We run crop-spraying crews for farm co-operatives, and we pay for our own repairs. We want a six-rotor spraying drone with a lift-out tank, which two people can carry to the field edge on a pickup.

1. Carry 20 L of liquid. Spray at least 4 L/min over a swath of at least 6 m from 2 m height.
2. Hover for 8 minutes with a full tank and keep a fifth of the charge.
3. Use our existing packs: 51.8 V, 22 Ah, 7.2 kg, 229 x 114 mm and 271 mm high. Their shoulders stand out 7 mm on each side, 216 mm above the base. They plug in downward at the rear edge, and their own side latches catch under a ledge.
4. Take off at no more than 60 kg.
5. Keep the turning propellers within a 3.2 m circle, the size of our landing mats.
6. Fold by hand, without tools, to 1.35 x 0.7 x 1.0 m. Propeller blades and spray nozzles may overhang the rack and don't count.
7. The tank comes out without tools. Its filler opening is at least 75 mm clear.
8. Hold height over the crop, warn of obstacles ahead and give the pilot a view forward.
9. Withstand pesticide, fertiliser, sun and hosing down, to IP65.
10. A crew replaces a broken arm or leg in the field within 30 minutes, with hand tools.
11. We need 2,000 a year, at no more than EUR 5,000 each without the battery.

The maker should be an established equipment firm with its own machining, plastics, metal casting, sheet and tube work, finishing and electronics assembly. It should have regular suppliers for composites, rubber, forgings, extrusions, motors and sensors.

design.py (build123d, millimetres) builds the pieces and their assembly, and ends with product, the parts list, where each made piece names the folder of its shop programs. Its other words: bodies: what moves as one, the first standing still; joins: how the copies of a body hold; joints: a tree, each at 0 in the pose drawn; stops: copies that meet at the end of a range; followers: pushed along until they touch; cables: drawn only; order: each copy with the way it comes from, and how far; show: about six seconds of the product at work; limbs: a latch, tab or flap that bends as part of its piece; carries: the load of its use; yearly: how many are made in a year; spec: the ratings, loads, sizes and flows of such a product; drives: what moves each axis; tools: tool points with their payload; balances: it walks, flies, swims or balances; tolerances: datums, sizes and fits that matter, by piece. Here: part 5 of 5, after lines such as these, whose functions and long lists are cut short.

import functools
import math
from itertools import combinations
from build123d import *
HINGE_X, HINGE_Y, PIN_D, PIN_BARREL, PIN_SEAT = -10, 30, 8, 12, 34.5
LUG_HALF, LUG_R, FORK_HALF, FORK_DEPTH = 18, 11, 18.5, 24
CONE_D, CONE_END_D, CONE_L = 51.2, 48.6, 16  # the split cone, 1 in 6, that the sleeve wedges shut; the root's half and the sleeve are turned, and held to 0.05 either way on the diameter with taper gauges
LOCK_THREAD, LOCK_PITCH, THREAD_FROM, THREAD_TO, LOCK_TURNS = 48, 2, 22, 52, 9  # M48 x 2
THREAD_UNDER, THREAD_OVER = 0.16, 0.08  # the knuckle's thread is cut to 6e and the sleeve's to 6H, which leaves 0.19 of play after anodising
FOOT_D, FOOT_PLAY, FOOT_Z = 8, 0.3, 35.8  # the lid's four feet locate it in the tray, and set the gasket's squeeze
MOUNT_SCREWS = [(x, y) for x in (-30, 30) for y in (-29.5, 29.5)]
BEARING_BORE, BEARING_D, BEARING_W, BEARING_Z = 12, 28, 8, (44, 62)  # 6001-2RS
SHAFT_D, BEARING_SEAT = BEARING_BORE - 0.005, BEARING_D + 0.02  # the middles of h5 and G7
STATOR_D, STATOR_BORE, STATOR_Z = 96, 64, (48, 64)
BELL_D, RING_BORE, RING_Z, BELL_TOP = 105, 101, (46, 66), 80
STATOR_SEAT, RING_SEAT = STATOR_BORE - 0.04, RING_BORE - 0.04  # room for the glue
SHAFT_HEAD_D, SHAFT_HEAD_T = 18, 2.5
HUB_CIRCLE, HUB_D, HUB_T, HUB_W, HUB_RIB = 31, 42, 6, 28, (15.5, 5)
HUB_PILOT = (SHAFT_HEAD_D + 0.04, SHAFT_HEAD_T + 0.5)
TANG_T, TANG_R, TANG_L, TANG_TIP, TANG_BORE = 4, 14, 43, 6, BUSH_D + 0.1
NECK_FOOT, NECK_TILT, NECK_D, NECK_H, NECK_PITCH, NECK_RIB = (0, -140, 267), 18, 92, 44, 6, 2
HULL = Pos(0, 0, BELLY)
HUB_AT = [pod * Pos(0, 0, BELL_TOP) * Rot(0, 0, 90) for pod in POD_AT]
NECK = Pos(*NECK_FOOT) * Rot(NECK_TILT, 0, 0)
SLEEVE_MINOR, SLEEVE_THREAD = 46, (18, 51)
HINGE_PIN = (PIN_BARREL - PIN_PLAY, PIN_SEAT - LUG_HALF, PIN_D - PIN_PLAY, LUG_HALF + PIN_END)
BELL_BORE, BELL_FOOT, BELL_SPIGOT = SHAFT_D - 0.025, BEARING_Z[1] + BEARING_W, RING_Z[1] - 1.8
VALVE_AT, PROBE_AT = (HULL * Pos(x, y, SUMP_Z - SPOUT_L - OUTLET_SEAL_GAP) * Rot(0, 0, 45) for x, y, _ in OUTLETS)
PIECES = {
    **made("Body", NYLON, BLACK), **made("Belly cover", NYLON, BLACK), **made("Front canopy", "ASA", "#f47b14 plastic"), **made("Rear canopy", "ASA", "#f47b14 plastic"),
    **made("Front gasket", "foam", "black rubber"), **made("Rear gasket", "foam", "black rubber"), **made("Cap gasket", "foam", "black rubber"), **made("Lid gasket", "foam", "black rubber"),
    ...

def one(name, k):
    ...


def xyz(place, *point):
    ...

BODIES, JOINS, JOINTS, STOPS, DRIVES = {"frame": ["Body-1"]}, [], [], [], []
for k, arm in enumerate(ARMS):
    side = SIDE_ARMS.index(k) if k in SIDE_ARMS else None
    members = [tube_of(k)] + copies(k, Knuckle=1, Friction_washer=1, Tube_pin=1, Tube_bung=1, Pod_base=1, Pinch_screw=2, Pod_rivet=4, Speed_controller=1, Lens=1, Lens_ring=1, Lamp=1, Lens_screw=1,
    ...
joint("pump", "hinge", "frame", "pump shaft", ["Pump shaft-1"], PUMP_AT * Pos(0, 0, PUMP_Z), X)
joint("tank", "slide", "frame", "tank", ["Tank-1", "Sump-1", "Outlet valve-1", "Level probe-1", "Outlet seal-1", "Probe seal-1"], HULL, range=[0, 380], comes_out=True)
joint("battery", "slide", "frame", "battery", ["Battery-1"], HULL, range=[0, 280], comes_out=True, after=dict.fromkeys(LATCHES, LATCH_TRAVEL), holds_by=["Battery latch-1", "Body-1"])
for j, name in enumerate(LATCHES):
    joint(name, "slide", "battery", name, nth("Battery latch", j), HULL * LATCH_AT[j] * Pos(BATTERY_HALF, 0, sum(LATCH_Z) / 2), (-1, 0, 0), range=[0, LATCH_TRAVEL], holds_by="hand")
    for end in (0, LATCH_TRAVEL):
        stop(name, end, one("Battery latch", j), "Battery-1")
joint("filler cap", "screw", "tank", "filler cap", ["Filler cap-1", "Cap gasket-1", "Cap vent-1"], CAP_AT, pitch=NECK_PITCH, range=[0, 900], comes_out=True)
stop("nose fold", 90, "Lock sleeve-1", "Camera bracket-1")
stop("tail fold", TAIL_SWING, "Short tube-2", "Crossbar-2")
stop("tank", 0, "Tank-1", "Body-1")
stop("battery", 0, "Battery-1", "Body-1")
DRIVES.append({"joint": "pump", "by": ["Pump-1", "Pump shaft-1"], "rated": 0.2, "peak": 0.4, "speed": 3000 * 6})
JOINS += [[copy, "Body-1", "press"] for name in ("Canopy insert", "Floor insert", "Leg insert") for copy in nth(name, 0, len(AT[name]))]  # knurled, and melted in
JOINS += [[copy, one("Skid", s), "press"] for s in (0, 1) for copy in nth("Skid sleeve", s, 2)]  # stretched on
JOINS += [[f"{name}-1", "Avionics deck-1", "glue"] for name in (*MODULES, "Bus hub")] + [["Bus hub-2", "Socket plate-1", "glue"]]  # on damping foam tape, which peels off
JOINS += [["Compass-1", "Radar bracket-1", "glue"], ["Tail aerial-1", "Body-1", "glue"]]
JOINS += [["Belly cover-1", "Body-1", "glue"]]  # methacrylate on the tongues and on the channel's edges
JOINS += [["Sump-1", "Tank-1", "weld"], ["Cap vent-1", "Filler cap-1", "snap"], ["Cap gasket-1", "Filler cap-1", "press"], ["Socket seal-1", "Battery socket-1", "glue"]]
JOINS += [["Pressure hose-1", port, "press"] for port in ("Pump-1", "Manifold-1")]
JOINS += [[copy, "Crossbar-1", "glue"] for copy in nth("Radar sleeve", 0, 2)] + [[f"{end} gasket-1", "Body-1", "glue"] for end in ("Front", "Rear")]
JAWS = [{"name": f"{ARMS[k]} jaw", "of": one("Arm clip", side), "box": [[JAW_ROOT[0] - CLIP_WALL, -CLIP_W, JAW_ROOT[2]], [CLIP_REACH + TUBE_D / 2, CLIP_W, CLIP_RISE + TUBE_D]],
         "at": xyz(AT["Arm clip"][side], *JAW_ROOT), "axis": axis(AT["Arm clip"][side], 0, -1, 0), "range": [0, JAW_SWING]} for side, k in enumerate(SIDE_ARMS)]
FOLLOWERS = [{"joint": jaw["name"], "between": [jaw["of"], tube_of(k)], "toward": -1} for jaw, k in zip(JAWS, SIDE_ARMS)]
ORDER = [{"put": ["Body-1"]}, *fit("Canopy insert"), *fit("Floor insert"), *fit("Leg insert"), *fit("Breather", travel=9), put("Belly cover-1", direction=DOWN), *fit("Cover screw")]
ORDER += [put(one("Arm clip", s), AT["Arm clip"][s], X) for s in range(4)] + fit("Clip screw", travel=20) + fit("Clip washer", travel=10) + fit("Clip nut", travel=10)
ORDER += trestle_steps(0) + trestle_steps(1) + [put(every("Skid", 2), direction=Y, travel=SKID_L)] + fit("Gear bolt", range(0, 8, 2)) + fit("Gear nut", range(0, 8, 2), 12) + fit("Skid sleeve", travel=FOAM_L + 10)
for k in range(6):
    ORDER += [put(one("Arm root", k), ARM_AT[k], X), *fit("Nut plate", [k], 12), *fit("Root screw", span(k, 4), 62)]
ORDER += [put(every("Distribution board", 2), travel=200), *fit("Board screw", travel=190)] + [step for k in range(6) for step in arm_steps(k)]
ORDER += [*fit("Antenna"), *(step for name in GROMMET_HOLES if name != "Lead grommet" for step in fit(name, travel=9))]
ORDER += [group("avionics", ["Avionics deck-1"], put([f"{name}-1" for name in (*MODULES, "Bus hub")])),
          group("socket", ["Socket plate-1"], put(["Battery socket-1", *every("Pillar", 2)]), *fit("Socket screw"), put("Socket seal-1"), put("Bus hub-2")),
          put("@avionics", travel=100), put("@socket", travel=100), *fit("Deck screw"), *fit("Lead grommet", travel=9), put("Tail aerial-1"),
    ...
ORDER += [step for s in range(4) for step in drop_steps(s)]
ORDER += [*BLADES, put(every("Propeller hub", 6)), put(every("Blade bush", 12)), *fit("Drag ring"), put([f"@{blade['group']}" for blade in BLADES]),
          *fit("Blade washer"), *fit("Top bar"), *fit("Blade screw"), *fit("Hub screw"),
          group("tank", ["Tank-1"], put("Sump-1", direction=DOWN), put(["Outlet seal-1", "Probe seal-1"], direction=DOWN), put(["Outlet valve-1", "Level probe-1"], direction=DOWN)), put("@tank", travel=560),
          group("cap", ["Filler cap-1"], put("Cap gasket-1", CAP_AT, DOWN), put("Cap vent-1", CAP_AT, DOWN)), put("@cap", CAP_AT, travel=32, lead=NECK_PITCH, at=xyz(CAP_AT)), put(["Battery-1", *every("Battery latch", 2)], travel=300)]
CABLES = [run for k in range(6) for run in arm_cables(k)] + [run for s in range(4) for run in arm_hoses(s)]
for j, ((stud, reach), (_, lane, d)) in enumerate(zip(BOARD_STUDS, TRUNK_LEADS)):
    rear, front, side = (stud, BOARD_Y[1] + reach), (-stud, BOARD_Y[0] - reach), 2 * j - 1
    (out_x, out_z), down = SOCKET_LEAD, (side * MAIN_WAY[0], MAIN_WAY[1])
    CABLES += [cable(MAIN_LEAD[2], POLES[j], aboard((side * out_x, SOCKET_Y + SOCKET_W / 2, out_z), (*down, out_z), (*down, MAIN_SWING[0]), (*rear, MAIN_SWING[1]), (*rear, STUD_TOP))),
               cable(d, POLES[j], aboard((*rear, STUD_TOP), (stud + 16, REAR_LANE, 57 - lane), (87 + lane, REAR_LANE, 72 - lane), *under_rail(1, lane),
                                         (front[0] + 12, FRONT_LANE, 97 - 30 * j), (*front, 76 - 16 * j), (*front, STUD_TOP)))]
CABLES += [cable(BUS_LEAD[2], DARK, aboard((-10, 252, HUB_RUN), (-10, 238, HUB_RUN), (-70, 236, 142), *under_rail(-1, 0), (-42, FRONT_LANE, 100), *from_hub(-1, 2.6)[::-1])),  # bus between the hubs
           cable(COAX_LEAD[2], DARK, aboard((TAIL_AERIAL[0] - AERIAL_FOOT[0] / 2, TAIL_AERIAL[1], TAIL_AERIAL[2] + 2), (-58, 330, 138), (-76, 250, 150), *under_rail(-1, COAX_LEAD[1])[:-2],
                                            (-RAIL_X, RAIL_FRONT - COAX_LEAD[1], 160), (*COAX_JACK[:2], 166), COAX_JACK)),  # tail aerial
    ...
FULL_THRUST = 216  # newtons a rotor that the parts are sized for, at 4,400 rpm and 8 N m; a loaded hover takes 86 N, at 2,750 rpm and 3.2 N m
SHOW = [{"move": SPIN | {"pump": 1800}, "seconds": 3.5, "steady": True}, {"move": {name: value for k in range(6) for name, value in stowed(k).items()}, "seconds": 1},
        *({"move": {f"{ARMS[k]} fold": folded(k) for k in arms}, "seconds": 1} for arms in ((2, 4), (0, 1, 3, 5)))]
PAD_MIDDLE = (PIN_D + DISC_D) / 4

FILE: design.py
product = {
    "name": "Agricultural spraying hexacopter drone, 20 L",
    "yearly": 2000,
    "pieces": PIECES, "bodies": BODIES, "joins": JOINS, "joints": JOINTS, "stops": STOPS, "drives": DRIVES, "cables": CABLES, "order": ORDER,
    "limbs": JAWS, "followers": FOLLOWERS,
    "tools": [{"on": "Tank-1", "at": xyz(HULL, 0, -50, 60), "payload_kg": 20}],
    "balances": True,  # it flies
    "tolerances": {name: {"general": "ISO 2768-mK", **callouts} for name, callouts in {
        "Bell": {"features": [{"at": [0, 0, BELL_FOOT + 5], "size": "JS6"}, {"at": [RING_SEAT / 2, 0, BELL_SPIGOT + 1], "size": "JS7"}, {"at": [HUB_D / 2, 0, BELL_TOP], "place": 0.03}]},
        "Motor mount": {"datums": [[MOUNT_SCREWS[0][0] + 3, MOUNT_SCREWS[0][1], FOOT_Z], [BEARING_SEAT / 2, 0, BEARING_Z[1]]],  # the feet, then the bearings' bore
                        "features": [{"at": [0, 0, BEARING_Z[1]], "size": "JS7"}, {"at": [STATOR_SEAT / 2, 0, sum(STATOR_Z) / 2], "size": "JS8"}]},
        "Rotor shaft": {"features": [{"at": [SHAFT_HEAD_D / 2, 0, 1], "size": "h7"}]}, "Propeller hub": {"features": [{"at": [HUB_PILOT[0] / 2, 0, 2], "size": "JS9"}]},
        "Knuckle": {"datums": [[HINGE_X - PAD_MIDDLE, HINGE_Y, -LUG_HALF]],  # the lug's lower pad
                    "features": [{"at": [HINGE_X - PAD_MIDDLE, HINGE_Y, LUG_HALF], "place": 0.04}, {"at": [HINGE_X, HINGE_Y, 0], "size": "H7"},
                                 {"at": [CONE_L + 1, 0, (LOCK_THREAD - THREAD_UNDER) / 2], "size": "js10"}]},
        "Arm root": {"datums": [[HINGE_X - PAD_MIDDLE, HINGE_Y, -FORK_HALF]],  # the flank that the friction washer lies on
                     "features": [{"at": [HINGE_X - PAD_MIDDLE, HINGE_Y, -PIN_SEAT], "place": 0.04}]},
        "Lock sleeve": {"features": [{"at": [CONE_END_D / 2, 0, SLEEVE_THREAD[0] - 3], "size": "JS10"}]},
        "Hinge pin": {"datums": [[PIN_BARREL / 2 - 1, 0, 0]], "features": [{"at": [PIN_D / 2 - 0.9, 0, -HINGE_PIN[3]], "place": 0.05}]},  # from the shoulder to the end
        "Blade tang": {"features": [{"at": [-TANG_BORE / 2, 0, 0], "size": "JS9"}]}}.items()},
    "show": SHOW,
    "carries": [{"on": ["Sump-1"], "newtons": 200}],
    "spec": {"grams": 30000, "volts": 51.8, "watts": 6500, "ip": 65, "run_hours": 0.14,  # the mass is an estimate: frame, power units and battery, with the tank empty
             "flows": [{"of": "water", "bar": 0.05, "in": xyz(HULL * NECK, 0, 0, NECK_H - 15), "out": xyz(VALVE_AT, -20, 0, 28), "bore": 12}],
             "loads": [{"on": one("Propeller hub", k), "newtons": FULL_THRUST, "way": [0, 0, 1], "at": xyz(HUB_AT[k])} for k in range(4)]},  # the right arms mirror the left ones
}
